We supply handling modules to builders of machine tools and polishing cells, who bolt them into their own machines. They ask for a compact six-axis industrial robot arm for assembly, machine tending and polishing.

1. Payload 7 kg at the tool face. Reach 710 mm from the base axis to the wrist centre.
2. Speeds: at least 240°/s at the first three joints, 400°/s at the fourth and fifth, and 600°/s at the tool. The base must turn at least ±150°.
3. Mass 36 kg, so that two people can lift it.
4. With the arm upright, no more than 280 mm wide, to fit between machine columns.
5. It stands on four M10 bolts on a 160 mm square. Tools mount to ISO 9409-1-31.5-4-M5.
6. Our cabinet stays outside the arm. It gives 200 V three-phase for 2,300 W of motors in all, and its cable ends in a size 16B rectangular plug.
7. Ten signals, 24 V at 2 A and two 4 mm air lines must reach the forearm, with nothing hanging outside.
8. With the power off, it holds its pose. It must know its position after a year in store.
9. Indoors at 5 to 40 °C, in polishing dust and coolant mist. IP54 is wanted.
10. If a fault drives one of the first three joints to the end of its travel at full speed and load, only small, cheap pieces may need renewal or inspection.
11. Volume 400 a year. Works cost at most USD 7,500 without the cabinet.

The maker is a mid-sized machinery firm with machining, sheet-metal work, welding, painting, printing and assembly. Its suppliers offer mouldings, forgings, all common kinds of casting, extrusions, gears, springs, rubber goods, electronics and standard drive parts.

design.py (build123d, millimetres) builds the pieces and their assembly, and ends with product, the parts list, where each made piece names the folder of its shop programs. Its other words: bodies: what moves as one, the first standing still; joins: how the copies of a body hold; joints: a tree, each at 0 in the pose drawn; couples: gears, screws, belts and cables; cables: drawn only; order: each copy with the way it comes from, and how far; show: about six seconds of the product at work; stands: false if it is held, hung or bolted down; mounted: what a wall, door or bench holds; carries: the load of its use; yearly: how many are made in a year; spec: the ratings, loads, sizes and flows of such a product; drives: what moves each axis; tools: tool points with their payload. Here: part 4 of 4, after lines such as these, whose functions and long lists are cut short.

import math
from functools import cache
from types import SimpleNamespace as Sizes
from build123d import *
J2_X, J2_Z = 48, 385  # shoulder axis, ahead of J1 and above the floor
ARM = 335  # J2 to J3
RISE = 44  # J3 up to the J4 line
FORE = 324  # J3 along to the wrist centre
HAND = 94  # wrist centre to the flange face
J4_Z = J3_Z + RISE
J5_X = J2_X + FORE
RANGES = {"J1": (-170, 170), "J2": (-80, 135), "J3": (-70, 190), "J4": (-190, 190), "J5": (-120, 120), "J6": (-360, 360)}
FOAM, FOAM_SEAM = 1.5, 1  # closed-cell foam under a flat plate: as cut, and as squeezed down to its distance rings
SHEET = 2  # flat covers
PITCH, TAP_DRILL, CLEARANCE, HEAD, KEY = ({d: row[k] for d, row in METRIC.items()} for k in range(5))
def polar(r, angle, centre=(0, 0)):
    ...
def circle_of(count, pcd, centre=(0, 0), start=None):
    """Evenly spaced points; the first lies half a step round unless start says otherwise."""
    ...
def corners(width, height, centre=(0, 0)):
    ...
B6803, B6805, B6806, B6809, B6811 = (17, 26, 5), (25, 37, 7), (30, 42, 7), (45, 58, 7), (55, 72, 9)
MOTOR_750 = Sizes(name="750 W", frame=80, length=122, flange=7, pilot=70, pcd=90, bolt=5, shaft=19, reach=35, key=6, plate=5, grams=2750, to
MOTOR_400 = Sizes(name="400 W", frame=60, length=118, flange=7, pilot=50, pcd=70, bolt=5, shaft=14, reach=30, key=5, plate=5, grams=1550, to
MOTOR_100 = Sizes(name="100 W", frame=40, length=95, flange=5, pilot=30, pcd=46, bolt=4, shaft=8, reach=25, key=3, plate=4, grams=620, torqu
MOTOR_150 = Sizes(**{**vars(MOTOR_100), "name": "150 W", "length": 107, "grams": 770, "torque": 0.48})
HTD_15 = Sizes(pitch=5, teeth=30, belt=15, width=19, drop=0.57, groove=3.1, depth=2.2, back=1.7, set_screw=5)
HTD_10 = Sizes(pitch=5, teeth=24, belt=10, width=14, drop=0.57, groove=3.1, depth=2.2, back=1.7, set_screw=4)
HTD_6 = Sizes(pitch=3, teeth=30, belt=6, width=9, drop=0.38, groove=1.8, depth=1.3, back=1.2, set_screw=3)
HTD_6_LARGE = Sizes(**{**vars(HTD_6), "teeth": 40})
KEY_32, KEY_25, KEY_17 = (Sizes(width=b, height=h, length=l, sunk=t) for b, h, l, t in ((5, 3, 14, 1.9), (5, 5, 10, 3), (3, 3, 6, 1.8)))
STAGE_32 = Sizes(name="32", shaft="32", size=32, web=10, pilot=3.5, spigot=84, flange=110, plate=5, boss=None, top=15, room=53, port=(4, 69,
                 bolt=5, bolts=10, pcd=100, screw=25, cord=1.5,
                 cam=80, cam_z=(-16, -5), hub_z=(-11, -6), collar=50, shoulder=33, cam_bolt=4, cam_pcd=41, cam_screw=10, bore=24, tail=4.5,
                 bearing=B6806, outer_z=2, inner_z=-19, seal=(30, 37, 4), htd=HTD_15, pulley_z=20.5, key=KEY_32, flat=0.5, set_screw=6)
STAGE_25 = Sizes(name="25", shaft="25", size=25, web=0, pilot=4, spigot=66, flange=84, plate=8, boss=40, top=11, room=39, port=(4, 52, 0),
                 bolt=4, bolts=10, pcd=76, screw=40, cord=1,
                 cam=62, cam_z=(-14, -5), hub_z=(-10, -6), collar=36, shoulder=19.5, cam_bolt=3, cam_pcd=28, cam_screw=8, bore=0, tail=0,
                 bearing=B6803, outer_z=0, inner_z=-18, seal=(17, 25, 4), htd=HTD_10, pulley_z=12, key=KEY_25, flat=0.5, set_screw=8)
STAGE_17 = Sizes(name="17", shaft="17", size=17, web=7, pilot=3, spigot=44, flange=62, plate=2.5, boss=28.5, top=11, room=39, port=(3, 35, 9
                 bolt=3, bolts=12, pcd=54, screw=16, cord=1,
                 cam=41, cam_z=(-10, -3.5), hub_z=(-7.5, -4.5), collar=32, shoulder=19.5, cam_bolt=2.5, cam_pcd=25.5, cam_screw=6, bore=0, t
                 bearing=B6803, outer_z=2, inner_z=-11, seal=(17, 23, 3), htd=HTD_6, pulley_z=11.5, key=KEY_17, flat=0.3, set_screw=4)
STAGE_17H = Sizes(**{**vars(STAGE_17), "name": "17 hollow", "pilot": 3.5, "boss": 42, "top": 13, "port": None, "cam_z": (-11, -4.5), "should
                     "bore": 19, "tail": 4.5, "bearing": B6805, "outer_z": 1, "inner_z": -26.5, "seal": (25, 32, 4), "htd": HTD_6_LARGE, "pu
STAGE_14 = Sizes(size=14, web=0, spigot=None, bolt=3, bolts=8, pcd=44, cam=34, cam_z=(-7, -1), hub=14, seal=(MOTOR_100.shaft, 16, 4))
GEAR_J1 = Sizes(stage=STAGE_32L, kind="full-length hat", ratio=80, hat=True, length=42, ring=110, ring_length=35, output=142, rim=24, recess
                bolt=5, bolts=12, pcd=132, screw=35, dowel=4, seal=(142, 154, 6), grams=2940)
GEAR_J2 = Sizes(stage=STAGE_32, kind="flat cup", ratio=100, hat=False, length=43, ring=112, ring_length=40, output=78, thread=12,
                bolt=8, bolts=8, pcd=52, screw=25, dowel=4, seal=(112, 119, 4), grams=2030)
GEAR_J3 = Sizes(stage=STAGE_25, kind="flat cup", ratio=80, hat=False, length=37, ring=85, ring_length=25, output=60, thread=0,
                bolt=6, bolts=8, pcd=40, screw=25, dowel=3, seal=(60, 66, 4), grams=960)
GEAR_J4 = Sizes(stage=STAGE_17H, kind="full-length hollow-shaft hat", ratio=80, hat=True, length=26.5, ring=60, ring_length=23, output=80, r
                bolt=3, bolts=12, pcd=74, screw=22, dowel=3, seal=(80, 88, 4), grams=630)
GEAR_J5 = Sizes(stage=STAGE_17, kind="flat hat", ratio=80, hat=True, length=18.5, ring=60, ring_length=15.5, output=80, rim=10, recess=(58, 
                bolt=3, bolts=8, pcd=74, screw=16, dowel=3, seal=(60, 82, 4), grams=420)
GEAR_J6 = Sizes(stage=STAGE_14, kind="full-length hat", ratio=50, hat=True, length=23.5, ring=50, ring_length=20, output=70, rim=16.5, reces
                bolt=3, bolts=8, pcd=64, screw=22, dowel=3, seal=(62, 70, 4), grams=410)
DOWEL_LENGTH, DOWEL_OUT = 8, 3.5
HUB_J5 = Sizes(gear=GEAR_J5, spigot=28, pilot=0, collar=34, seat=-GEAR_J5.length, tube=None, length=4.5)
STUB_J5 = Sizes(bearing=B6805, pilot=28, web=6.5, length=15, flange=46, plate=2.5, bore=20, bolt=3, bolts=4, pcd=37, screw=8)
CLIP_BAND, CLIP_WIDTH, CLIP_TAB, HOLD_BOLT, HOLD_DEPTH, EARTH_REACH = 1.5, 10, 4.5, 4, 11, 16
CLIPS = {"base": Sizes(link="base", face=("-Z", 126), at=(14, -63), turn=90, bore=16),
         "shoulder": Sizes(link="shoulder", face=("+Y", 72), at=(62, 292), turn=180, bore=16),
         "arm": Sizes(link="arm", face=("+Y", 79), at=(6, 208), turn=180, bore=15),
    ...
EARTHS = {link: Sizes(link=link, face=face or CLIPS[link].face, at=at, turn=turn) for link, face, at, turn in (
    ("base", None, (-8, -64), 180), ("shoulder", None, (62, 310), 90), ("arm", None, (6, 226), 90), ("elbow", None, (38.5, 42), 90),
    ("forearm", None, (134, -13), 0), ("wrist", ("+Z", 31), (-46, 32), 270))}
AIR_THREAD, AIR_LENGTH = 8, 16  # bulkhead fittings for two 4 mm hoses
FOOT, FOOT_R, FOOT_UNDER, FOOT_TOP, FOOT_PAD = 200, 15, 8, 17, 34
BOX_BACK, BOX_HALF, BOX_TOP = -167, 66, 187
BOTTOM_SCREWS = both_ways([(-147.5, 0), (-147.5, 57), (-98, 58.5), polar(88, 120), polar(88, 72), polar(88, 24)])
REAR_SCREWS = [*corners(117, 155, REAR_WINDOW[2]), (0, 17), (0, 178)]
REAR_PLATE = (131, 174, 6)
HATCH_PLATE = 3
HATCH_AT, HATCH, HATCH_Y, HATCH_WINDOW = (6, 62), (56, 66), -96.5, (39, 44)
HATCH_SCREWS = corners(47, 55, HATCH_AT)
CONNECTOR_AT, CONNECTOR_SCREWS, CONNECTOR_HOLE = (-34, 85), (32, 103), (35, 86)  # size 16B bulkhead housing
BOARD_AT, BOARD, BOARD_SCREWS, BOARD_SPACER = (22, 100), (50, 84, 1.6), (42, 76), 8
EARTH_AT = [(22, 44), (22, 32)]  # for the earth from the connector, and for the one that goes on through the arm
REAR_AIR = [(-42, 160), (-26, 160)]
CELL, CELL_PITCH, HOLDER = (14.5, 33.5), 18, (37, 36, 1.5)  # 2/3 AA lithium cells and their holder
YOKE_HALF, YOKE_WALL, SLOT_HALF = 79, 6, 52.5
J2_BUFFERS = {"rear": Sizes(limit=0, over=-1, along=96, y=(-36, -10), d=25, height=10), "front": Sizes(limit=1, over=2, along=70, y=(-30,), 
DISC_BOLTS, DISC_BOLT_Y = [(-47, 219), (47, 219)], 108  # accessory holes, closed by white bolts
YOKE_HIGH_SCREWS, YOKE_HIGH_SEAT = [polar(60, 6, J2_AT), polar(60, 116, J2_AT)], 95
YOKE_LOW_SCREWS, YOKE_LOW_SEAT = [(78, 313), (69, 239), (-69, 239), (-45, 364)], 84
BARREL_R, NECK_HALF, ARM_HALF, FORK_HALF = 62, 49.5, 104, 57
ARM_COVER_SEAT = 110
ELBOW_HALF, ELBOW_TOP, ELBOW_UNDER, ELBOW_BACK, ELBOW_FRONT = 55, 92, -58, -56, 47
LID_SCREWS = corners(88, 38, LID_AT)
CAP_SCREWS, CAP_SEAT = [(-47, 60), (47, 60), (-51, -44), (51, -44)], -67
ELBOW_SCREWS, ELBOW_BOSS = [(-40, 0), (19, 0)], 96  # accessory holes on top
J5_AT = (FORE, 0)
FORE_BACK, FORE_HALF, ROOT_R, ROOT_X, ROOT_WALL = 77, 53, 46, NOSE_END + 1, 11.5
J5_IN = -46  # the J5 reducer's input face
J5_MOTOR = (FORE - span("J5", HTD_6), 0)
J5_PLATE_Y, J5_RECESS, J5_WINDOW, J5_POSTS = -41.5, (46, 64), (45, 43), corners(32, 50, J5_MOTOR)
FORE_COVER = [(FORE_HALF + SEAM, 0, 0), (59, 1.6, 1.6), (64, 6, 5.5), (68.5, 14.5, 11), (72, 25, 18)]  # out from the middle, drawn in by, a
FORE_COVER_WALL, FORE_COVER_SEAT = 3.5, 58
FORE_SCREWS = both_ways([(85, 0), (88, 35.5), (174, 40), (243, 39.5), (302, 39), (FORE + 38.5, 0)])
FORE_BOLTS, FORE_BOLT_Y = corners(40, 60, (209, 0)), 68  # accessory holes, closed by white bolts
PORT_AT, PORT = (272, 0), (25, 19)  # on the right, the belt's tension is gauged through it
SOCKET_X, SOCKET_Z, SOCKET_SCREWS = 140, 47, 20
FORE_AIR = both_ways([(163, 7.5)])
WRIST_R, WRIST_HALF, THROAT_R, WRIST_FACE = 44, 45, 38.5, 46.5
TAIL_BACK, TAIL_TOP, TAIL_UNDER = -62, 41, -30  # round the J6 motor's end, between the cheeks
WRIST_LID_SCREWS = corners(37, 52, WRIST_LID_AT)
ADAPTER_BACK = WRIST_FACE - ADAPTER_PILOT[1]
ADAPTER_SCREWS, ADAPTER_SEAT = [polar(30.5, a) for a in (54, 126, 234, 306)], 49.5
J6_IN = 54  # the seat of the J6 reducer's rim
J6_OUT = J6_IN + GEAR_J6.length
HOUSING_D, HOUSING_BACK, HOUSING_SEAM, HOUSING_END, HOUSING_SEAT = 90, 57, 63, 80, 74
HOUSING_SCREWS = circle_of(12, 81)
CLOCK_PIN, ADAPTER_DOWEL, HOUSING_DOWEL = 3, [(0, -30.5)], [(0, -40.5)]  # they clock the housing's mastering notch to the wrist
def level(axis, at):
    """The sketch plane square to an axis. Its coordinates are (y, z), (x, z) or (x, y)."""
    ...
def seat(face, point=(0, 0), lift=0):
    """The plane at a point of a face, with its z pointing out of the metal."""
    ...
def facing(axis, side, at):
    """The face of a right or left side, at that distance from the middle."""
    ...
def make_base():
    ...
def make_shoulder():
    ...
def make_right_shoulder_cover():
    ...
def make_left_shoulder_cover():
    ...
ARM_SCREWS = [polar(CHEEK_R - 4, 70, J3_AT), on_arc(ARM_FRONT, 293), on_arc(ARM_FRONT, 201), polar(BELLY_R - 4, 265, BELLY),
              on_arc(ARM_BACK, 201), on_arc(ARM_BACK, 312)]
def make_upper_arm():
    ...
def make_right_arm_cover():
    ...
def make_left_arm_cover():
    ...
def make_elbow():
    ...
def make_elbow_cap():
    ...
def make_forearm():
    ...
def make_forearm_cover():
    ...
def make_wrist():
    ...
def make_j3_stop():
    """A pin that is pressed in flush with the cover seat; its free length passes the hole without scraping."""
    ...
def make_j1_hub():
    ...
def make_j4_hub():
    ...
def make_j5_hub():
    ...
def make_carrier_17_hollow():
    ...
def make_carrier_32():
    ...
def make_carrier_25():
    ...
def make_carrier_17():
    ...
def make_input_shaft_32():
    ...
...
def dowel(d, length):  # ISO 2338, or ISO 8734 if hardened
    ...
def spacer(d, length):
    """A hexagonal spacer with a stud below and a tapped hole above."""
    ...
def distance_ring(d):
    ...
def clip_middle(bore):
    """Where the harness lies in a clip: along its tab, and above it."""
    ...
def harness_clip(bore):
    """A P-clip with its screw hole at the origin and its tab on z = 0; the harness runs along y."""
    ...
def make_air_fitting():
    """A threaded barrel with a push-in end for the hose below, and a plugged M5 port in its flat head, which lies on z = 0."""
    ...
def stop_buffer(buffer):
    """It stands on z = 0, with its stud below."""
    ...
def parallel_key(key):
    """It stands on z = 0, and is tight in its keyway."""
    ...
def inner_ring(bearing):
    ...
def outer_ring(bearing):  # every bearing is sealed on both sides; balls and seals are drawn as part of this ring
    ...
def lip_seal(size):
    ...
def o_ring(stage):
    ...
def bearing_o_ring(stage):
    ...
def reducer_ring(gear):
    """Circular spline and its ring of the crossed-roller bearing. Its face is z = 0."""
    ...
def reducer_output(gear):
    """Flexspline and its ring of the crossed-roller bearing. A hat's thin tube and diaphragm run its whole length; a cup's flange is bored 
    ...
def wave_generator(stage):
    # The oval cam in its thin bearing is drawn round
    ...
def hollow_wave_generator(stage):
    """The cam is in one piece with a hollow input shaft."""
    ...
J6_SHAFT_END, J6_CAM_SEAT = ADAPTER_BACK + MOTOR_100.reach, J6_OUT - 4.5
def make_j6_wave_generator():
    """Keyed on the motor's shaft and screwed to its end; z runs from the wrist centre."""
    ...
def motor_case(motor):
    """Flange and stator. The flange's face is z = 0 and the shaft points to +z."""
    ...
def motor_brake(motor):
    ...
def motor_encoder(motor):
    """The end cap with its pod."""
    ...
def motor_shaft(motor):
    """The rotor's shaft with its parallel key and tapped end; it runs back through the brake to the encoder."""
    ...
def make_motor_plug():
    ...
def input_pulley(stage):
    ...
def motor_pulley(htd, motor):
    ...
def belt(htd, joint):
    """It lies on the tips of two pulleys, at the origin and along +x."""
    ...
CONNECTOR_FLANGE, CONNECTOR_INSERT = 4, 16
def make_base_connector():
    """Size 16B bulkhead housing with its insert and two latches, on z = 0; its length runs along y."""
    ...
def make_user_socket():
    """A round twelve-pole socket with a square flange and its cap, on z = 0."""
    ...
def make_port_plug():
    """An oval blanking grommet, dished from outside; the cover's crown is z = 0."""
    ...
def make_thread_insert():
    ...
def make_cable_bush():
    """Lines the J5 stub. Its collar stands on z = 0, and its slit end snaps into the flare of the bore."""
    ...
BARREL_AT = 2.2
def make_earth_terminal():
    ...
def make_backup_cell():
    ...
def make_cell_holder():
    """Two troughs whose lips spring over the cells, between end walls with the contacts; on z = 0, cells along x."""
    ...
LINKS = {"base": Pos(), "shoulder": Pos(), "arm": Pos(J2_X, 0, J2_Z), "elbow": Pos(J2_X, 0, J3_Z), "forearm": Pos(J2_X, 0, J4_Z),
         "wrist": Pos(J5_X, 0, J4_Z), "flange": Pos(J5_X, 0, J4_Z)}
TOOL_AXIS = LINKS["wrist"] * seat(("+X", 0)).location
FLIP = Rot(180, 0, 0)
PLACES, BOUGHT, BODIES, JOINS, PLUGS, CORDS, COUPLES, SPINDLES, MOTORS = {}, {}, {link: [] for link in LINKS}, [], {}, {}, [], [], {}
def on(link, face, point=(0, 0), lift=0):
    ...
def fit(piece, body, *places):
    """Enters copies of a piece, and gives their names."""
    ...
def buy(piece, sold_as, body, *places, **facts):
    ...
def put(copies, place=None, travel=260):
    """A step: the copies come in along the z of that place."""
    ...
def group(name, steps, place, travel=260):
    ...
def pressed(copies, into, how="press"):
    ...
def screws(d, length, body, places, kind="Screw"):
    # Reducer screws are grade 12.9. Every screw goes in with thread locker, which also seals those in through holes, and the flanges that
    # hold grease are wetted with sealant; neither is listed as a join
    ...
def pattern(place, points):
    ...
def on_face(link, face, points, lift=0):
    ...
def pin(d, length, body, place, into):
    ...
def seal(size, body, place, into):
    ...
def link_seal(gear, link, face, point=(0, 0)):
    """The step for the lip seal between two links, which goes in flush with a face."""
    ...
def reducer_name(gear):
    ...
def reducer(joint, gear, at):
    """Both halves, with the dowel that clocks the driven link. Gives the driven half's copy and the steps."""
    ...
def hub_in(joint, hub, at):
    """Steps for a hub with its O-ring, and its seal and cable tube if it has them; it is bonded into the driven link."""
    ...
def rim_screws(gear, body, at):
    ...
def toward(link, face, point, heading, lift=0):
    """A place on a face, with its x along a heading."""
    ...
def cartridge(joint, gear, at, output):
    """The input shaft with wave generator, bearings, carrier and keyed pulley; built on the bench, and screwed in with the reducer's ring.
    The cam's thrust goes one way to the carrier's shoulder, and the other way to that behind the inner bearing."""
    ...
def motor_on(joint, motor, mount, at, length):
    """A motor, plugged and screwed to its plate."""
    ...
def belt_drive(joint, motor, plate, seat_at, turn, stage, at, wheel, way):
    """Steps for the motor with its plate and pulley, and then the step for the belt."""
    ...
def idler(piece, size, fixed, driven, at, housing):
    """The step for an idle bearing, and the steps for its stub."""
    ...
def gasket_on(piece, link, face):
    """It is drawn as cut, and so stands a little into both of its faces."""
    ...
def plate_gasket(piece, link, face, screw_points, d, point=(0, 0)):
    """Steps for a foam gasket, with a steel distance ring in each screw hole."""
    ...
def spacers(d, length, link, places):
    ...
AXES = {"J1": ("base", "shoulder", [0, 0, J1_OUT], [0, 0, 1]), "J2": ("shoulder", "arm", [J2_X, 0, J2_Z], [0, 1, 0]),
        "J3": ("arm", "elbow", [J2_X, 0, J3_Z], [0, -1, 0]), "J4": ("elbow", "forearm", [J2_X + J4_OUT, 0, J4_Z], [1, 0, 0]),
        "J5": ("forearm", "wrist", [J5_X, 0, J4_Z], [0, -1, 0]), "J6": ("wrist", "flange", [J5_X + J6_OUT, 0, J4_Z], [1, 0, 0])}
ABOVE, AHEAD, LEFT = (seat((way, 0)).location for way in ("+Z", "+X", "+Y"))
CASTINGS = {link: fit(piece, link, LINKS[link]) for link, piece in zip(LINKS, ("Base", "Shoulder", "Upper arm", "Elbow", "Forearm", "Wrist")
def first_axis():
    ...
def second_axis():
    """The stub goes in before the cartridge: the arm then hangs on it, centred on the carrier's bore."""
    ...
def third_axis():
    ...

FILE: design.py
def fifth_axis():
    """Here too the stub goes in before the cartridge."""
    at, side = on("forearm", ("-Y", J5_IN), J5_AT), on("forearm", ("-Y", J5_PLATE_Y), J5_MOTOR)
    output, gearing = reducer("J5", GEAR_J5, at)
    hub_steps = hub_in("J5", HUB_J5, at)
    idle, stub_steps = idler("J5 stub", STUB_J5, "forearm", "wrist", on("forearm", ("+Y", FORE_HALF), J5_AT), CASTINGS["wrist"])
    wrist = [put(CASTINGS["wrist"]), *hub_steps, *group("J5 reducer", gearing, at, 40), rim_screws(GEAR_J5, "wrist", at),
             link_seal(GEAR_J5, "wrist", ("-Y", -WRIST_HALF)), idle]
    wheel, inputs = cartridge("J5", GEAR_J5, at, output)
    motor, band = belt_drive("J5", MOTOR_150, "Small motor plate", side, 180, STAGE_17, at, wheel, at)
    mouth = on("forearm", ("+Y", FORE_HALF), J5_AT, STUB_J5.plate)
    bush = pressed(buy("Cable bush", f"snap bush for a {STUB_J5.bore} mm hole", "forearm", mouth, finish="black plastic", material="PA6"), ["J5 stub-1"], "snap")
    return [*group("wrist", wrist, AHEAD, 140), *stub_steps, *inputs, put(bush, mouth, 30),
            *motor, screws(3, 10, "forearm", on_face("forearm", ("-Y", J5_PLATE_Y), J5_POSTS, MOTOR_150.plate)), band]


def sixth_axis():
    along = lambda z: TOOL_AXIS * Pos(0, 0, z)
    output, gearing = reducer("J6", GEAR_J6, along(J6_OUT))
    adapter, housing = fit("Wrist adapter", "wrist", TOOL_AXIS), fit("Tool housing", "wrist", TOOL_AXIS)
    motor = motor_on("J6", MOTOR_100, adapter, along(ADAPTER_BACK) * Rot(0, 0, 90), 12)
    cam = buy("J6 wave generator", reducer_name(GEAR_J6), "J6 rotor", TOOL_AXIS * Rot(0, 0, 90), finish="steel", material="bearing steel 100Cr6")
    COUPLES.append({"follows": "J6 rotor", "drive": "J6", "ratio": GEAR_J6.ratio + 1, "between": cam + output, "unit": True})
    shaft_seal = seal(STAGE_14.seal, "wrist", along(J6_IN - STAGE_14.seal[2]), adapter)
    lip = seal(GEAR_J6.seal, "wrist", along(HOUSING_END - 2 - GEAR_J6.seal[2]), housing)
    wrist_dowel = pin(CLOCK_PIN, DOWEL_LENGTH, "wrist", along(ADAPTER_BACK + DOWEL_OUT - DOWEL_LENGTH) * Pos(*ADAPTER_DOWEL[0]), CASTINGS["wrist"])
    housing_dowel = pin(CLOCK_PIN, DOWEL_LENGTH, "wrist", along(HOUSING_SEAM - DOWEL_OUT) * Pos(*HOUSING_DOWEL[0]), housing)
    return [put(wrist_dowel, AHEAD, 20), *group("J6 motor", [*motor, put(shaft_seal, AHEAD, 30)], AHEAD, 130), screws(4, 12, "wrist", pattern(along(ADAPTER_SEAT), ADAPTER_SCREWS)),
            *group("J6 reducer", gearing, AHEAD, 40), rim_screws(GEAR_J6, "wrist", along(J6_OUT)), put(cam, AHEAD, 30), screws(3, 8, "J6 rotor", [along(J6_CAM_SEAT)]),
            *group("tool housing", [put(housing), put(lip, AHEAD * FLIP, 30), put(housing_dowel, AHEAD * FLIP, 20)], AHEAD, 40),
            screws(3, 16, "wrist", pattern(along(HOUSING_SEAT), HOUSING_SCREWS), "Bright screw"), put(fit("Tool flange", "flange", TOOL_AXIS), AHEAD, 40),
            screws(STAGE_14.bolt, 12, "flange", pattern(along(FLANGE_SEAT), circle_of(STAGE_14.bolts, STAGE_14.pcd)))]


def held_at(hold):
    return toward(hold.link, hold.face, hold.at, hold.turn)


def earth_terminals(link, places):
    lugs = buy("Earth terminal", "crimp ring terminal M4 for 1.5 mm2", link, *places, finish="tin", material="copper")
    return [put(lugs, places[0], 160), screws(HOLD_BOLT, 6, link, [place * Pos(0, 0, 1) for place in places], "Button screw")]


def harness_holders():
    """The harness is held in every link, and twists in the free lengths between."""
    steps = []
    for clip in CLIPS.values():
        place = held_at(clip)
        band = buy(f"Harness clip {clip.bore}", f"rubber-lined steel P-clip {clip.bore} x {CLIP_WIDTH}", clip.link, place, finish="black rubber", material="mild steel S235")
        steps += [put(band, place, 160), screws(HOLD_BOLT, 8, clip.link, [place * Pos(0, 0, CLIP_BAND)], "Button screw")]
    return steps + [step for earth in EARTHS.values() for step in earth_terminals(earth.link, [held_at(earth)])]


def air_fittings(link, face, points):
    thread = {"male": True, "d": AIR_THREAD, "pitch": PITCH[AIR_THREAD], "from": [0, 0, 0], "to": [0, 0, -AIR_LENGTH]}
    return put(buy("Air fitting", f"bulkhead push-in fitting M{AIR_THREAD} for 4 mm hose, with a plugged M5 port", link, *on_face(link, face, points),
                   finish="nickel", material="brass C360", threads=[thread]), on(link, face), 30)


REAR_OUT, REAR_IN = ("-X", BOX_BACK - FOAM_SEAM - REAR_PLATE[2]), ("+X", BOX_BACK - FOAM_SEAM)
REAR_EARTHS = [toward("base", REAR_IN, point, 180) for point in EARTH_AT]
CELLS_AT = [on("base", ("+Y", HATCH_Y - FOAM_SEAM), (HATCH_AT[0], HATCH_AT[1] + side * CELL_PITCH / 2), HOLDER[2] + CELL[0] / 2) for side in (-1, 1)]


def base_fittings():
    rear, hatch, inside = on("base", REAR_OUT), on("base", ("-Y", HATCH_Y), HATCH_AT, FOAM_SEAM), on("base", ("+Y", HATCH_Y - FOAM_SEAM), HATCH_AT)
    connector = buy("Base connector", "heavy-duty bulkhead connector, size 16B, 72 poles and earth, 250 V 10 A, with two latches, flange gasket and cable grip", "base", on("base", REAR_OUT, CONNECTOR_AT),
                    grams=320, finish="#9a9fa3 paint", material="aluminium A380")
    panel = [put(fit("Rear plate", "base", level("X", REAR_OUT[1]).location)), put(connector, rear, 60),
             screws(4, 10, "base", on_face("base", REAR_OUT, CONNECTOR_POINTS, CONNECTOR_FLANGE)),
             *earth_terminals("base", REAR_EARTHS), air_fittings("base", REAR_OUT, REAR_AIR),
             spacers(3, BOARD_SPACER, "base", on_face("base", REAR_IN, BOARD_POINTS)), put(fit("Junction board", "base", on("base", REAR_IN, BOARD_AT, BOARD_SPACER)), AHEAD, 30),
             screws(3, 6, "base", on_face("base", REAR_IN, BOARD_POINTS, BOARD_SPACER + BOARD[2]))]
    cells = buy("Backup cell", "lithium thionyl chloride primary cell ER14335, 3.6 V 1.65 Ah", "base", *(at * Rot(0, 90, 0) for at in CELLS_AT),
                grams=13, finish="blue plastic", material="PVC")
    holder = buy("Cell holder", "self-adhesive battery holder for two 2/3 AA cells, with a twin lead for each", "base", inside, finish="black plastic", material="ABS")
    plate = fit("Battery plate", "base", hatch)
    JOINS.extend([[holder[0], plate[0], "glue"], *([cell, holder[0], "snap"] for cell in cells)])
    battery = [put(plate), put(holder, inside, 30), put(cells, inside, 30)]
    under = ("-Z", FOOT_UNDER)
    return [*plate_gasket("Rear gasket", "base", ("-X", BOX_BACK), REAR_SCREWS, 4), *group("rear panel", panel, rear, 60),
            screws(4, 14, "base", on_face("base", REAR_OUT, REAR_SCREWS), "White screw"),
            *plate_gasket("Battery gasket", "base", ("-Y", HATCH_Y), HATCH_SCREWS, 3, HATCH_AT), *group("battery panel", battery, hatch, 60),
            screws(3, 10, "base", on_face("base", ("-Y", HATCH_Y), HATCH_SCREWS, FOAM_SEAM + HATCH_PLATE), "Button screw"),
            *plate_gasket("Bottom gasket", "base", under, BOTTOM_SCREWS, 4), put(fit("Bottom cover", "base", Pos(0, 0, FOOT_UNDER - FOAM_SEAM - SHEET)), on("base", under), 40),
            screws(4, 10, "base", on_face("base", under, BOTTOM_SCREWS, FOAM_SEAM + SHEET), "Button screw")]

def covers(side):
    hand, out = ("Right", "Left")[side > 0], seat(facing("Y", side, 0)).location
    sides = lambda link, at, points: on_face(link, facing("Y", side, at), points)
    cover = fit("Forearm cover", "forearm", LINKS["forearm"] * (Pos() if side > 0 else FLIP))
    plug = buy("Port plug", "oval blanking grommet 25 x 19", "forearm", *sides("forearm", FORE_COVER[-1][0], [PORT_AT]), finish="black rubber", material="rubber NBR")
    return [gasket_on("Shoulder gasket", "shoulder", facing("Y", side, YOKE_HALF)), put(fit(f"{hand} shoulder cover", "shoulder", LINKS["shoulder"]), out, 80),
            screws(4, 25, "shoulder", sides("shoulder", YOKE_HIGH_SEAT, YOKE_HIGH_SCREWS)), screws(4, 14, "shoulder", sides("shoulder", YOKE_LOW_SEAT, YOKE_LOW_SCREWS)),
            screws(8, 12, "shoulder", sides("shoulder", DISC_BOLT_Y, DISC_BOLTS), "Blanking bolt"),
            gasket_on("Arm gasket", "arm", facing("Y", side, ARM_HALF)), put(fit(f"{hand} arm cover", "arm", LINKS["arm"]), out, 80),
            screws(4, 14, "arm", sides("arm", ARM_COVER_SEAT, ARM_SCREWS)),
            gasket_on("Forearm gasket", "forearm", facing("Y", side, FORE_HALF)), put(cover, out, 80),
            screws(3, 10, "forearm", sides("forearm", FORE_COVER_SEAT, FORE_SCREWS), "Bright screw"),
            screws(6, 8, "forearm", sides("forearm", FORE_BOLT_Y, FORE_BOLTS), "Blanking bolt"), put(pressed(plug, cover, "snap"), out, 30)]


def elbow_and_forearm_fittings():
    back, front, top = ("-X", ELBOW_BACK), ("+X", ELBOW_FRONT), ("+Z", SOCKET_Z)
    socket = buy("User socket", "round flange socket, 12 poles, 24 V 2 A, with snap-in crimp insert, flange gasket and cap", "forearm", on("forearm", top, (SOCKET_X, 0)), grams=35, finish="nickel", material="zinc")
    return [gasket_on("Cap gasket", "elbow", back), put(fit("Elbow cap", "elbow", LINKS["elbow"]), on("elbow", back), 80),
            screws(4, 20, "elbow", on_face("elbow", ("-X", CAP_SEAT), CAP_SCREWS)),
            *plate_gasket("Lid gasket", "elbow", front, LID_SCREWS, 3), put(fit("Belt lid", "elbow", on("elbow", front, lift=FOAM_SEAM)), AHEAD, 80),
            screws(3, 8, "elbow", on_face("elbow", front, LID_SCREWS, FOAM_SEAM + SHEET), "White screw"),
            screws(6, 8, "elbow", on_face("elbow", ("+Z", ELBOW_BOSS), ELBOW_SCREWS), "White screw"),
            air_fittings("forearm", top, FORE_AIR), put(socket, ABOVE, 40), screws(3, 8, "forearm", on_face("forearm", top, corners(SOCKET_SCREWS, SOCKET_SCREWS, (SOCKET_X, 0)), 2.5), "Bright screw")]


def wrist_lid():
    top = ("+Z", TAIL_TOP)
    return [*plate_gasket("Wrist gasket", "wrist", top, WRIST_LID_SCREWS, 3), put(fit("Wrist lid", "wrist", on("wrist", top, lift=FOAM_SEAM)), ABOVE, 40),
            screws(3, 8, "wrist", on_face("wrist", top, WRIST_LID_SCREWS, FOAM_SEAM + SHEET), "Button screw")]


# The motors' plugs are listed with their motors; they go on with the harness, which is drawn in after the sixth axis while every cover
# and the wrist's lid are still off
ORDER = [*first_axis(), *second_axis(), *third_axis(), *fifth_axis(), *sixth_axis(), *harness_holders(),
         *wrist_lid(), *elbow_and_forearm_fittings(), *base_fittings(), *covers(-1), *covers(1)]


# ================================================================ harness
# As in other compact arms, the leads have no jackets: they are loose, greased, fine-stranded ETFE cores, which slide on one another as a joint
# twists them. Each is drawn as one round cable
#   power    three phases and earth of 0.5 mm2, and the brake pair; six 600 V cores of 1.3, which lay up to 4
#   encoder  three twisted pairs of 0.65 (5 V, RS-485, backup) in a spiral screen, 3.5
#   user     twelve cores of 0.95, which lay up to 4;  air  polyurethane hose 4 x 2.5;  earth  one core of 1.5 mm2
# They fill 44 % of the J1 tube and 43 % of the J4 tube. Between its clips the harness is free for 0.47 m at J1, 0.37 at J2, 0.24 at J3,
# 0.19 at J4 and 0.2 at J5; at the ends of the ranges the outer cores lean by 4.5 degrees at most, and draw 0.6 mm out of their bends.
# A plug is 12 across its corners and passes every bore, so the harness is made and tested whole. For a new J4 belt its forearm end is unplugged
# and drawn back into the elbow; a new J1 belt goes over the connector's insert, which unscrews.
POWER, ENCODER, USER, AIR, EARTH = (4, "orange plastic"), (3.5, "grey plastic"), (4, "black plastic"), (4, "blue plastic"), (2.5, "green plastic")
BEND = 3.1  # diameters
INSERT_X = REAR_OUT[1] + CONNECTOR_INSERT  # the back of the connector's insert


def at_link(link, *points):
    return [(link, LINKS[link].position + Vector(point)) for point in points]


def rounded(stations, radii):
    """Rounds the corners of a line through (link, point). Gives (link, point, way, the corner's number) at both ends of each arc."""
    links, points = zip(*stations)
    ways = [(b - a).normalized() for a, b in zip(points, points[1:])]
    through = [(links[0], points[0], ways[0], 0)]
    for k, (before, after) in enumerate(zip(ways, ways[1:]), 1):
        lead = radii[k] * math.tan(math.radians(before.get_angle(after)) / 2)
        ends = [(points[k] - before * lead, before), (points[k] + after * lead, after)] if lead > 1 else [(points[k], (before + after).normalized())]
        through += [(links[k], point, way, k) for point, way in ends]
    return [*through, (links[-1], points[-1], ways[-1], len(points) - 1)]


def loose(kind, stations):
    return [point[:3] for point in rounded(stations, [BEND * kind[0]] * len(stations))]


def listed(kind, through):
    return {"d": kind[0], "finish": kind[1], "through": [[link, [round(v, 2) for v in p], [round(v, 4) for v in way]] for link, p, way in through]}


def cable(kind, stations):
    return listed(kind, loose(kind, stations))


def in_clip(name, along):
    """Points of the line through a clip; along lists their distances from its middle, which count positive along the robot's axes."""
    clip = CLIPS[name]
    place, (reach, height) = held_at(clip), clip_middle(clip.bore)
    way = Vector(*(abs(v) for v in place.y_axis.direction))
    return [(clip.link, (place * Pos(reach, 0, height)).position + way * distance) for distance in along]


# Between the connector and the first clip the bundle hangs in a service loop beside the J1 motor. The other leads to the rear plate have loops of
# their own, so that the plate can be drawn 120 back with everything plugged in and the clip tight.
LOOP = Sizes(down=-136, up=-94, y=-50.5, top=112, under=28)
# The bundle's middle line, in lengths, each with the number of leads in it. A motor's leads pass the clip of its link before they turn back to it.
ROUTE = [
    (14, [*at_link("base", (INSERT_X, -42, LOOP.top), (LOOP.down, -42, LOOP.top), (LOOP.down, LOOP.y, LOOP.under), (LOOP.up, LOOP.y, LOOP.under), (LOOP.up, LOOP.y, LOOP.top)),
          *in_clip("base", (-20, 26)), *at_link("base", (62, -14, 100), (48, 26, 56), (0, 0, 56)), *at_link("shoulder", (0, 0, 223), (J2_X, 18, 250)), *in_clip("shoulder", (-36, 7))]),
    (12, [*in_clip("shoulder", (J2_Z - CLIPS["shoulder"].at[1],)), *at_link("arm", (0, 23, 0), (8, 22, 84), (5.2, 42.5, 132), (-7.5, 44, 166)), *in_clip("arm", (-36, 7))]),
    (10, [*in_clip("arm", (40,)), *at_link("arm", (0, 88, ARM)), *at_link("elbow", (0, 22, 0)), *in_clip("elbow", (-25, 5.5))]),
    (8, [*in_clip("elbow", (28,)), *at_link("elbow", (-12, 0, RISE)), *in_clip("forearm", (5.5,))]),
    (3, [*at_link("forearm", (148, 0, 0), (168, 46, -27.5), (222, 50, -27.5)), *in_clip("cheek", (-12, 12)), *at_link("forearm", (283, 60, 16), (303, 62, 0), (FORE, 62, 0)),
         *at_link("wrist", (0, 25, 0), (-52, 25, -8)), *in_clip("wrist", (-20, 7))]),
]
THIN = (0, 8, 10, 12)  # the leads that lie in the middle of the bundle


def place_in_bundle(k, count):
    """Radius and angle of a lead among so many."""
    if count <= 3:
        return 2.1, 120 * k
    ring = [n for n in range(count) if (n in THIN) == (k in THIN)]
    return (1.6 if k in THIN else 2) / math.sin(math.pi / len(ring)) if len(ring) > 1 else 0, 360 * ring.index(k) / len(ring)


@cache
def bundle():
    """(link, point, way, a direction across that does not twist, number of leads, number of places) along the middle line. Where leads leave, the rest close up a corner later."""
    counts = [count for count, stations in ROUTE for _ in stations]
    places = counts[:1] + counts[:-1]
    line = rounded([station for _, stations in ROUTE for station in stations], [BEND * POWER[0] + place_in_bundle(1, count)[0] for count in places])
    across, before, frames = Vector(0, 0, 1), line[0][2], []
    for link, point, way, k in line:
        if before.cross(way).length > 1e-6:
            across = across.rotate(Axis((0, 0, 0), before.cross(way)), before.get_angle(way))
        frames.append((link, point, way, across, counts[k], places[k]))
        before = way
    return frames


JOINS_AT = 3  # the point of the middle line where the leads that do not come from the connector have joined it


def off_middle(k, frame):
    """From a point of the middle line to lead k."""
    _, _, way, across, _, places = frame
    a, b = polar(*place_in_bundle(k, places))
    return across * a + way.cross(across) * b


def lead(kind, k, run, tail, head=()):
    """Lead k of the bundle. It runs on straight where it leaves it, and then follows its tail."""
    through = [(frame[0], frame[1] + off_middle(k, frame), frame[2]) for frame in bundle()[JOINS_AT if head else 0:] if frame[4] > k]
    link, point, way = through[-1]
    through += loose(kind, [(link, point), (link, point + way * run), *tail])[1:]
    if head:
        link, point, way = through[0]
        through = loose(kind, [*head, (link, point - way * 18), (link, point)])[:-1] + through
    return listed(kind, through)


def into(link, place, lead):
    """Straight on to the origin of a place, down its z."""
    return [(link, (place * Pos(0, 0, z)).position) for z in (lead, 0)]


def into_plug(joint, k, lead):
    return into(AXES[joint][0], PLUGS[joint][k], lead)


def from_terminal(link, place, lead):
    return [(link, (place * Pos(EARTH_REACH + x, 0, BARREL_AT)).position) for x in (0, lead)]


def to_board(a, b, lead):
    return into("base", on("base", REAR_IN, (BOARD_AT[0] + a, BOARD_AT[1] + b), BOARD_SPACER + BOARD[2]), lead)


BOARD_CELLS, BOARD_OUT = [(-8, -28), (8, -28)], (0, 26)  # the sockets on the junction board


def cell_lead(k):
    """Slack, round the left of the J1 motor, so that the battery plate or the rear plate comes away with the cells plugged in."""
    x, y, z = (CELLS_AT[k] * Pos(-(CELL[1] + HOLDER[0]) / 4, 0, 0.45 * CELL[0] / 2)).position
    low, high, loop, back = 28 - 4 * k, 110 - 4 * k, 40 + 6 * k, -134 + 4 * k
    points = [(x, y, z), (x, -66, z), (loop, -56, z), (loop, -56, low), (loop, 50, low), (-100, 50, low), (-100, 50, high), (back, 50, high)]
    return cable((2, "red plastic"), [*at_link("base", *points), *to_board(*BOARD_CELLS[k], 20 + 5 * k)])


def motor_leads(k, kind):
    """The power leads (k = 0) or the encoder leads (k = 1) of J1 to J6."""
    y, z, top = -20 - 8 * k, 54, 118
    first = into_plug("J1", k, top - PLUGS["J1"][k].position.Z)
    return [cable(kind, [*at_link("base", (INSERT_X, y, z), (-144, y, z), (-144, y, top)), *first]),
            lead(kind, 13 - k, 20, [*at_link("shoulder", (12, 88 - 5 * k, 320), (24 + 5 * k, 80, 246), (24 + 5 * k, 20 - 5 * k, 246)), *into_plug("J2", k, 18 + 5 * k)]),
            lead(kind, 11 - k, 20, [*at_link("arm", (-42 - 4 * k, 88, 236), (-40 - 5 * k, 86, 165)), *into_plug("J3", k, 45)]),
            lead(kind, 9 - k, 40, [*at_link("elbow", (-58, -28, 68 - 5 * k), (-34 - 5 * k, -27, 30)), *into_plug("J4", k, 30 - 5 * k)]),
            lead(kind, 3 + k, 58, into_plug("J5", k, 6)),
            lead(kind, 1 + k, 37 + 5 * k, [*at_link("wrist", (12 + 5 * k, -9 + 3 * k, 26)), *into_plug("J6", k, 8)])]


def air_hose(k):
    inlet, outlet = on("base", REAR_OUT, REAR_AIR[k], -AIR_LENGTH) * FLIP, on("forearm", ("+Z", SOCKET_Z), FORE_AIR[k], -AIR_LENGTH) * FLIP
    beside = ((-143, -54), (-139, -32))[k]  # it comes down on one side of the bundle's first bend
    return lead(AIR, 6 + k, 37.5, into("forearm", outlet, 8), [*reversed(into("base", inlet, 16)), *at_link("base", (*beside, 126), (*beside, 96))])


def earth_branch(link):
    """From a link's terminal round to the clip, where it is crimped to the earth core and nothing twists; the crimp is not drawn"""
    start, ((_, middle), (_, ahead)) = from_terminal(link, held_at(EARTHS[link]), 8.5), in_clip(link, (0, 1))
    corner, way = start[-1][1], ahead - middle
    core_at = middle + off_middle(0, min(bundle(), key=lambda frame: (frame[1] - middle).length))
    along = (corner - core_at).dot(way)
    across = core_at + way * along - corner
    return cable(EARTH, [*start, (link, corner + across.normalized() * max(across.length, 17.5)), (link, core_at + way * math.copysign(CLIP_WIDTH / 2, along))])


CABLES = [
    *motor_leads(0, POWER), *motor_leads(1, ENCODER),
    lead(USER, 5, 14.5, into("forearm", on("forearm", ("+Z", SOCKET_Z), (SOCKET_X, 0), -9) * FLIP, 6)), air_hose(0), air_hose(1),
    cell_lead(0), cell_lead(1), cable(ENCODER, [*reversed(to_board(*BOARD_OUT, 22)), *at_link("base", (-136, -24, 122), (INSERT_X, -24, 122))]),
    cable(EARTH, [*from_terminal("base", REAR_EARTHS[0], 12), *at_link("base", (-143, -18, 40), (-143, -36, 50), (INSERT_X, -36, 50))]),
    lead(EARTH, 0, 18, [*at_link("wrist", (-7, -4, 33), (-46, -4, 33)), *reversed(from_terminal("wrist", held_at(EARTHS["wrist"]), 10))],
         [*from_terminal("base", REAR_EARTHS[1], 12), *at_link("base", (-150, -14, 44), (-150, -34, 96), (-139, -46, 96))]),
    *(earth_branch(link) for link in ("base", "shoulder", "arm", "elbow", "forearm")),
]


def copies(name, piece):
    return [place * piece for place in PLACES[name]]


if __name__ == "__main__":
    assembly = Compound(children=[
        *copies("Base", make_base()),  # Base
        *copies("Shoulder", make_shoulder()),  # Shoulder
        *copies("Upper arm", make_upper_arm()),  # Upper arm
        *copies("Elbow", make_elbow()),  # Elbow
        *copies("Forearm", make_forearm()),  # Forearm
        *copies("Wrist", make_wrist()),  # Wrist
        *copies("J1 cable tube", make_j1_cable_tube()),  # J1 cable tube
        *copies("Input shaft 32", make_input_shaft_32()),  # Input shaft 32
        *copies("Input shaft 32 long", make_input_shaft_32_long()),  # Input shaft 32 long
        *copies("Carrier 32", make_carrier_32()),  # Carrier 32
        *copies("J1 motor plate", make_j1_motor_plate()),  # J1 motor plate
        *copies("J2 stub", make_j2_stub()),  # J2 stub
        *copies("J2 motor plate", make_j2_motor_plate()),  # J2 motor plate
        *copies("J3 stub", make_j3_stub()),  # J3 stub
        *copies("Input shaft 25", make_input_shaft_25()),  # Input shaft 25
        *copies("Carrier 25", make_carrier_25()),  # Carrier 25
        *copies("J3 motor plate", make_j3_motor_plate()),  # J3 motor plate
        *copies("J4 cable tube", make_j4_cable_tube()),  # J4 cable tube
        *copies("Input shaft 17", make_input_shaft_17()),  # Input shaft 17
        *copies("Carrier 17", make_carrier_17()),  # Carrier 17
        *copies("J4 motor plate", make_j4_motor_plate()),  # J4 motor plate
        *copies("Small motor plate", make_small_motor_plate()),  # Small motor plate
        *copies("J3 stop", make_j3_stop()),  # J3 stop
        *copies("J5 stub", make_j5_stub()),  # J5 stub
        *copies("Wrist adapter", make_wrist_adapter()),  # Wrist adapter
        *copies("Tool housing", make_tool_housing()),  # Tool housing
        *copies("Tool flange", make_tool_flange()),  # Tool flange
        *copies("Cap gasket", make_cap_gasket()),  # Cap gasket
        *copies("Elbow cap", make_elbow_cap()),  # Elbow cap
        *copies("Lid gasket", make_lid_gasket()),  # Lid gasket
        *copies("Belt lid", make_belt_lid()),  # Belt lid
        *copies("Rear plate", make_rear_plate()),  # Rear plate
        *copies("Junction board", make_junction_board()),  # Junction board
        *copies("Battery plate", make_battery_plate()),  # Battery plate
        *copies("Rear gasket", make_rear_gasket()),  # Rear gasket
        *copies("Battery gasket", make_battery_gasket()),  # Battery gasket
        *copies("Bottom gasket", make_bottom_gasket()),  # Bottom gasket
        *copies("Bottom cover", make_bottom_cover()),  # Bottom cover
        *copies("Forearm cover", make_forearm_cover()),  # Forearm cover
        *copies("Shoulder gasket", make_shoulder_gasket()),  # Shoulder gasket
        *copies("Right shoulder cover", make_right_shoulder_cover()),  # Right shoulder cover
        *copies("Arm gasket", make_arm_gasket()),  # Arm gasket
        *copies("Right arm cover", make_right_arm_cover()),  # Right arm cover
        *copies("Forearm gasket", make_forearm_gasket()),  # Forearm gasket
        *copies("Left shoulder cover", make_left_shoulder_cover()),  # Left shoulder cover
        *copies("Left arm cover", make_left_arm_cover()),  # Left arm cover
        *copies("J1 hub", make_j1_hub()),  # J1 hub
        *copies("J4 hub", make_j4_hub()),  # J4 hub
        *copies("J5 hub", make_j5_hub()),  # J5 hub
        *copies("Carrier 17 hollow", make_carrier_17_hollow()),  # Carrier 17 hollow
        *copies("J2 clamp ring", make_j2_clamp_ring()),  # J2 clamp ring
        *copies("J3 clamp ring", make_j3_clamp_ring()),  # J3 clamp ring
        *copies("J1 stop", make_j1_stop()),  # J1 stop
        *copies("J2 dust ring", make_j2_dust_ring()),  # J2 dust ring
        *copies("J3 dust ring", make_j3_dust_ring()),  # J3 dust ring
        *copies("Wrist gasket", make_wrist_gasket()),  # Wrist gasket
        *copies("Wrist lid", make_wrist_lid()),  # Wrist lid
        *copies("J1 circular spline", reducer_ring(GEAR_J1)),  # J1 circular spline
        *copies("J1 flexspline", reducer_output(GEAR_J1)),  # J1 flexspline
        *copies("J1 wave generator", wave_generator(GEAR_J1.stage)),  # J1 wave generator
        *copies("Input pulley 32", input_pulley(STAGE_32)),  # Input pulley 32
        *copies("Motor 750 W", motor_case(MOTOR_750)),  # Motor 750 W
        *copies("Brake 750 W", motor_brake(MOTOR_750)),  # Brake 750 W
        *copies("Encoder 750 W", motor_encoder(MOTOR_750)),  # Encoder 750 W
        *copies("Rotor 750 W", motor_shaft(MOTOR_750)),  # Rotor 750 W
        *copies("Motor plug", make_motor_plug()),  # Motor plug
        *copies("Motor pulley 750 W", motor_pulley(HTD_15, MOTOR_750)),  # Motor pulley 750 W
        *copies("J1 belt", belt(HTD_15, "J1")),  # J1 belt
        *copies("J2 circular spline", reducer_ring(GEAR_J2)),  # J2 circular spline
        *copies("J2 flexspline", reducer_output(GEAR_J2)),  # J2 flexspline
        *copies("Thread insert", make_thread_insert()),  # Thread insert
        *copies("J2 wave generator", wave_generator(GEAR_J2.stage)),  # J2 wave generator
        *copies("J2 belt", belt(HTD_15, "J2")),  # J2 belt
        *copies("J3 circular spline", reducer_ring(GEAR_J3)),  # J3 circular spline
        *copies("J3 flexspline", reducer_output(GEAR_J3)),  # J3 flexspline
        *copies("J3 wave generator", wave_generator(GEAR_J3.stage)),  # J3 wave generator
        *copies("Input pulley 25", input_pulley(STAGE_25)),  # Input pulley 25
        *copies("Motor 400 W", motor_case(MOTOR_400)),  # Motor 400 W
        *copies("Brake 400 W", motor_brake(MOTOR_400)),  # Brake 400 W
        *copies("Encoder 400 W", motor_encoder(MOTOR_400)),  # Encoder 400 W
        *copies("Rotor 400 W", motor_shaft(MOTOR_400)),  # Rotor 400 W
        *copies("Motor pulley 400 W", motor_pulley(HTD_10, MOTOR_400)),  # Motor pulley 400 W
        *copies("J3 belt", belt(HTD_10, "J3")),  # J3 belt
        *copies("J4 circular spline", reducer_ring(GEAR_J4)),  # J4 circular spline
        *copies("J4 flexspline", reducer_output(GEAR_J4)),  # J4 flexspline
        *copies("J4 wave generator", hollow_wave_generator(GEAR_J4.stage)),  # J4 wave generator
        *copies("Input pulley 17 hollow", input_pulley(STAGE_17H)),  # Input pulley 17 hollow
        *copies("J4 motor pulley", motor_pulley(HTD_6_LARGE, MOTOR_150)),  # J4 motor pulley
        *copies("J5 circular spline", reducer_ring(GEAR_J5)),  # J5 circular spline
        *copies("J5 flexspline", reducer_output(GEAR_J5)),  # J5 flexspline
        *copies("J5 wave generator", wave_generator(GEAR_J5.stage)),  # J5 wave generator
        *copies("Input pulley 17", input_pulley(STAGE_17)),  # Input pulley 17
        *copies("Motor 100 W", motor_case(MOTOR_100)),  # Motor 100 W
        *copies("Brake 100 W", motor_brake(MOTOR_100)),  # Brake 100 W
        *copies("Encoder 100 W", motor_encoder(MOTOR_100)),  # Encoder 100 W
        *copies("Rotor 100 W", motor_shaft(MOTOR_100)),  # Rotor 100 W
        *copies("Motor 150 W", motor_case(MOTOR_150)),  # Motor 150 W
        *copies("Brake 150 W", motor_brake(MOTOR_150)),  # Brake 150 W
        *copies("Encoder 150 W", motor_encoder(MOTOR_150)),  # Encoder 150 W
        *copies("Rotor 150 W", motor_shaft(MOTOR_150)),  # Rotor 150 W
        *copies("Motor pulley 150 W", motor_pulley(HTD_6, MOTOR_150)),  # Motor pulley 150 W
        *copies("J4 belt", belt(HTD_6_LARGE, "J4")),  # J4 belt
        *copies("J5 belt", belt(HTD_6, "J5")),  # J5 belt
        *copies("Cable bush", make_cable_bush()),  # Cable bush
        *copies("J6 circular spline", reducer_ring(GEAR_J6)),  # J6 circular spline
        *copies("J6 flexspline", reducer_output(GEAR_J6)),  # J6 flexspline
        *copies("J6 wave generator", make_j6_wave_generator()),  # J6 wave generator
        *copies("Harness clip 16", harness_clip(16)),  # Harness clip 16
        *copies("Harness clip 15", harness_clip(15)),  # Harness clip 15
        *copies("Harness clip 14", harness_clip(14)),  # Harness clip 14
        *copies("Harness clip 12", harness_clip(12)),  # Harness clip 12
        *copies("Harness clip 7", harness_clip(7)),  # Harness clip 7
        *copies("Air fitting", make_air_fitting()),  # Air fitting
        *copies("Key 5x3x14", parallel_key(KEY_32)),  # Key 5x3x14
        *copies("Key 5x5x10", parallel_key(KEY_25)),  # Key 5x5x10
        *copies("Key 3x3x6", parallel_key(KEY_17)),  # Key 3x3x6
        *copies("User socket", make_user_socket()),  # User socket
        *copies("Base connector", make_base_connector()),  # Base connector
        *copies("Earth terminal", make_earth_terminal()),  # Earth terminal
        *copies("Backup cell", make_backup_cell()),  # Backup cell
        *copies("Cell holder", make_cell_holder()),  # Cell holder
        *copies("Port plug", make_port_plug()),  # Port plug
        *copies("Bearing 6803 inner", inner_ring(B6803)),  # Bearing 6803 inner
        *copies("Bearing 6803 outer", outer_ring(B6803)),  # Bearing 6803 outer
        *copies("Bearing 6805 inner", inner_ring(B6805)),  # Bearing 6805 inner
        *copies("Bearing 6805 outer", outer_ring(B6805)),  # Bearing 6805 outer
        *copies("Idle bearing 6805 inner", inner_ring(B6805)),  # Idle bearing 6805 inner
        *copies("Idle bearing 6805 outer", outer_ring(B6805)),  # Idle bearing 6805 outer
        *copies("Bearing 6806 inner", inner_ring(B6806)),  # Bearing 6806 inner
        *copies("Bearing 6806 outer", outer_ring(B6806)),  # Bearing 6806 outer
        *copies("Bearing 6809 inner", inner_ring(B6809)),  # Bearing 6809 inner
        *copies("Bearing 6809 outer", outer_ring(B6809)),  # Bearing 6809 outer
        *copies("Bearing 6811 inner", inner_ring(B6811)),  # Bearing 6811 inner
        *copies("Bearing 6811 outer", outer_ring(B6811)),  # Bearing 6811 outer
        *copies("Distance ring M3", distance_ring(3)),  # Distance ring M3
        *copies("Distance ring M4", distance_ring(4)),  # Distance ring M4
        *copies("Lip seal 142x154x6", lip_seal(GEAR_J1.seal)),  # Lip seal 142x154x6
        *copies("Lip seal 112x119x4", lip_seal(GEAR_J2.seal)),  # Lip seal 112x119x4
        *copies("Lip seal 60x66x4", lip_seal(GEAR_J3.seal)),  # Lip seal 60x66x4
        *copies("Lip seal 80x88x4", lip_seal(GEAR_J4.seal)),  # Lip seal 80x88x4
        *copies("Lip seal 60x82x4", lip_seal(GEAR_J5.seal)),  # Lip seal 60x82x4
        *copies("Lip seal 62x70x4", lip_seal(GEAR_J6.seal)),  # Lip seal 62x70x4
        *copies("Lip seal 8x16x4", lip_seal(STAGE_14.seal)),  # Lip seal 8x16x4
        *copies("Lip seal 17x23x3", lip_seal(STAGE_17.seal)),  # Lip seal 17x23x3
        *copies("Lip seal 25x32x4", lip_seal(STAGE_17H.seal)),  # Lip seal 25x32x4
        *copies("Lip seal 17x25x4", lip_seal(STAGE_25.seal)),  # Lip seal 17x25x4
        *copies("Lip seal 30x37x4", lip_seal(STAGE_32.seal)),  # Lip seal 30x37x4
        *copies("O-ring 17", o_ring(STAGE_17)),  # O-ring 17
        *copies("O-ring 25", o_ring(STAGE_25)),  # O-ring 25
        *copies("O-ring 32", o_ring(STAGE_32)),  # O-ring 32
        *copies("Bearing O-ring 26", bearing_o_ring(STAGE_17)),  # Bearing O-ring 26
        *copies("Bearing O-ring 37", bearing_o_ring(STAGE_17H)),  # Bearing O-ring 37
        *copies("Bearing O-ring 42", bearing_o_ring(STAGE_32)),  # Bearing O-ring 42
        *copies("Spacer M3x8", spacer(3, 8)),  # Spacer M3x8
        *copies("Blanking bolt M6x8", hex_bolt(6, 8)),  # Blanking bolt M6x8
        *copies("Blanking bolt M8x12", hex_bolt(8, 12)),  # Blanking bolt M8x12
        *copies("Bright screw M3x10", cap_screw(3, 10)),  # Bright screw M3x10
        *copies("Bright screw M3x16", cap_screw(3, 16)),  # Bright screw M3x16
        *copies("Bright screw M3x8", cap_screw(3, 8)),  # Bright screw M3x8
        *copies("Button screw M3x10", button_screw(3, 10)),  # Button screw M3x10
        *copies("Button screw M4x10", button_screw(4, 10)),  # Button screw M4x10
        *copies("Button screw M4x6", button_screw(4, 6)),  # Button screw M4x6
        *copies("Button screw M4x8", button_screw(4, 8)),  # Button screw M4x8
        *copies("Button screw M3x8", button_screw(3, 8)),  # Button screw M3x8

        *copies("Button screw M3x6", button_screw(3, 6)),  # Button screw M3x6
        *copies("Button screw M6x20", button_screw(6, 20)),  # Button screw M6x20
        *copies("Dowel 3x8", dowel(3, 8)),  # Dowel 3x8
        *copies("Dowel 4x8", dowel(4, 8)),  # Dowel 4x8
        *copies("Screw M2.5x6", cap_screw(2.5, 6)),  # Screw M2.5x6
        *copies("Screw M3x12", cap_screw(3, 12)),  # Screw M3x12
        *copies("Screw M3x16", cap_screw(3, 16)),  # Screw M3x16
        *copies("Screw M3x22", cap_screw(3, 22)),  # Screw M3x22
        *copies("Screw M3x10", cap_screw(3, 10)),  # Screw M3x10
        *copies("Screw M3x6", cap_screw(3, 6)),  # Screw M3x6
        *copies("Screw M3x8", cap_screw(3, 8)),  # Screw M3x8
        *copies("Screw M4x10", cap_screw(4, 10)),  # Screw M4x10
        *copies("Screw M4x12", cap_screw(4, 12)),  # Screw M4x12
        *copies("Screw M4x14", cap_screw(4, 14)),  # Screw M4x14
        *copies("Screw M4x20", cap_screw(4, 20)),  # Screw M4x20
        *copies("Screw M4x25", cap_screw(4, 25)),  # Screw M4x25
        *copies("Screw M4x40", cap_screw(4, 40)),  # Screw M4x40
        *copies("Screw M4x8", cap_screw(4, 8)),  # Screw M4x8
        *copies("Screw M5x12", cap_screw(5, 12)),  # Screw M5x12
        *copies("Screw M5x14", cap_screw(5, 14)),  # Screw M5x14
        *copies("Screw M5x16", cap_screw(5, 16)),  # Screw M5x16
        *copies("Screw M5x25", cap_screw(5, 25)),  # Screw M5x25
        *copies("Screw M5x35", cap_screw(5, 35)),  # Screw M5x35
        *copies("Screw M6x12", cap_screw(6, 12)),  # Screw M6x12
        *copies("Screw M6x25", cap_screw(6, 25)),  # Screw M6x25
        *copies("Screw M8x25", cap_screw(8, 25)),  # Screw M8x25
        *copies("Set screw M3x4", set_screw(3, 4)),  # Set screw M3x4
        *copies("Set screw M3x8", set_screw(3, 8)),  # Set screw M3x8
        *copies("Set screw M4x8", set_screw(4, 8)),  # Set screw M4x8
        *copies("Set screw M5x10", set_screw(5, 10)),  # Set screw M5x10
        *copies("Set screw M5x6", set_screw(5, 6)),  # Set screw M5x6
        *copies("J2 rear buffer", stop_buffer(J2_BUFFERS["rear"])),  # J2 rear buffer
        *copies("J2 front buffer", stop_buffer(J2_BUFFERS["front"])),  # J2 front buffer
        *copies("White screw M3x8", button_screw(3, 8)),  # White screw M3x8
        *copies("White screw M4x14", button_screw(4, 14)),  # White screw M4x14
        *copies("White screw M6x8", button_screw(6, 8)),  # White screw M6x8
    ])

# ================================================================ the product
PAINT = "#cfd3d6 paint"
# The castings are solution treated and aged to T6 before they are machined
MADE = {
    ("aluminium A356", PAINT): ["Base", "Shoulder", "Upper arm", "Elbow", "Forearm", "Right shoulder cover", "Left shoulder cover", "Right arm cover", "Left arm cover",
                                "Forearm cover", "Elbow cap"],
    ("aluminium A356", "#55595c paint"): ["Wrist"],
    ("aluminium 6061-T6", "aluminium"): ["Carrier 32", "Carrier 25", "Carrier 17", "Carrier 17 hollow", "J1 hub", "J4 hub", "J5 hub"],
    ("aluminium 6061-T6", "black paint"): ["Wrist adapter", "Tool housing"],
    ("alloy steel 42CrMo4", "steel"): ["Input shaft 32", "Input shaft 32 long", "Input shaft 25", "Input shaft 17"],
    ("steel C45", "blackened steel"): ["J2 stub", "J3 stub", "J5 stub", "J3 stop"],
    ("structural steel S355", "blackened steel"): ["J2 clamp ring", "J3 clamp ring", "J1 stop"],
    ("stainless steel 303", "stainless steel"): ["Tool flange"],
    ("acetal (POM)", "white plastic"): ["J1 cable tube", "J4 cable tube"],
    ("mild steel S235", "zinc steel"): ["J1 motor plate", "J2 motor plate", "J3 motor plate", "J4 motor plate", "Small motor plate"],
    ("aluminium 5052-H32", "aluminium"): ["Rear plate"],
    ("aluminium 5052-H32", PAINT): ["Bottom cover", "Battery plate", "Belt lid"],
    ("aluminium 5052-H32", "#55595c paint"): ["Wrist lid"],
    ("felt", "#8d9194 felt"): ["J2 dust ring", "J3 dust ring"],
    ("rubber NBR", "#8d9194 rubber"): ["Shoulder gasket", "Arm gasket", "Forearm gasket", "Cap gasket"],
    ("foam", "#8d9194 rubber"): ["Bottom gasket", "Rear gasket", "Battery gasket", "Lid gasket", "Wrist gasket"],
    ("FR4", "green"): ["Junction board"],
}
# joint: lasting torque, peak torque, degrees a second. Lasting is within the reducer's limit for mean torque; peak is within its limit for starting and
# stopping, and the drive holds the motor's current to it. Less the drag of seals, bearings and belt, the motors give for good:
# J1 (2.39 - 0.25) x 80 x 0.7 = 120 N m, J2 (2.39 - 0.22) x 100 x 0.7 = 152, J3 (1.27 - 0.08) x 80 x 0.7 = 67, J4 (0.48 - 0.13) x 80 x 0.7 = 19.6,
# J5 (0.48 - 0.05) x 80 x 0.7 = 24 and J6 (0.32 - 0.02) x 51 x 0.7 = 10.7, where the motor turns at 6100 of its 6500 rpm.
# J3's motor could give 370 degrees a second; its drive holds it to 270, to spare its stops.
RATINGS = {"J1": (117, 202, 330), "J2": (151, 228, 270), "J3": (60, 91, 270), "J4": (19, 35, 450), "J5": (19, 35, 450), "J6": (9, 23, 720)}
PAYLOAD = 7

product = {
    "name": "Six-axis industrial robot arm",
    "yearly": 400,
    "pieces": {**{name: {"folder": name.lower().replace(" ", "_"), "material": material, "finish": finish} for (material, finish), names in MADE.items() for name in names}, **BOUGHT},
    "bodies": BODIES,
    "joins": JOINS,
    "joints": [*({"name": joint, "type": "hinge", "on": fixed, "moves": driven, "at": at, "axis": axis, "range": RANGES[joint]} for joint, (fixed, driven, at, axis) in AXES.items()),
               *SPINDLES],
    "couples": COUPLES,
    "drives": [{"joint": joint, "by": MOTORS[joint], "rated": rated, "peak": peak, "speed": speed, "brake": True} for joint, (rated, peak, speed) in RATINGS.items()],
    "tools": [{"on": "Tool flange-1", "at": [J5_X + HAND, 0, J4_Z], "payload_kg": PAYLOAD}],
    # Supplies. All come from the control cabinet (230 V, 3 kVA), which has their fuses, through the base connector. Its contacts bear 10 A each:
    #   motor power  200 V three-phase, one servo drive a motor, on 0.5 mm2 and plugs for 8.5 A: J1 and J2 4.8 A (7.8 A peak, which gives their
    #                peak torque), J3 2.8 A (3.8 A peak), J4 and J5 1.6 A (2.5 A peak), J6 1.1 A (2.3 A peak)
    #   brakes       24 V, 2.1 A in all, one switched output of each drive, on a pair in the power lead; they close when it drops
    #   encoders     5 V, 0.15 A each, with an RS-485 pair to the input of its drive, in a screened lead and a plug of their own
    #   backup       3.6 V, 0.3 mA, from the two cells through the junction board's diodes, fuse and six resistors, on a pair in the encoder lead
    #   user         24 V, 2 A and ten signals to the socket on the forearm
    #   air          7 bar, two hoses from the rear plate to the forearm
    # The stop button and guard switch act in the cabinet, on two channels: they remove the drives' torque and open the contactor, and the brakes close.
    # A protective earth core of 1.5 mm2 (0.03 ohm) runs from the rear plate to the wrist, with a branch to the earth screw of each link on its way;
    # paint is masked at those seats.
    # The six backup pairs are spliced into the encoder leads behind the connector; they are drawn as one cable that ends there
    # In order: power J1 to J6, encoders J1 to J6, user, two air hoses, two cell leads, backup to the connector, earth to the rear plate,
    # the earth core, and its five branches.
    "cables": CABLES,
    "order": ORDER,
    "show": [{"move": {"J1": -60, "J2": 25, "J3": -10, "J5": -55}, "seconds": 1},
             {"move": {"J2": 55, "J3": 5, "J5": -40, "J6": 90}, "seconds": 0.8},
             {"move": {"J2": 10, "J3": 15, "J5": -70}, "seconds": 0.8},
             {"move": {"J1": 115, "J4": 170, "J5": 65, "J6": -180}, "seconds": 1.5},
             {"move": {"J2": 50, "J3": 0, "J4": 180, "J5": 40}, "seconds": 0.8},
             {"move": {"J1": 0, "J2": 0, "J3": 0, "J4": 0, "J5": 0, "J6": 0}, "seconds": 1.4}],
    "stands": False,
    "mounted": ["Base-1"],
    "carries": [{"on": ["Tool flange-1"], "newtons": 10 * PAYLOAD}],
    "spec": {"grams": 36000, "volts": 200, "watts": 2300, "mates": [["Tool flange-1", "PCD 31.5"], ["Base-1", "holes 160"]]},
}
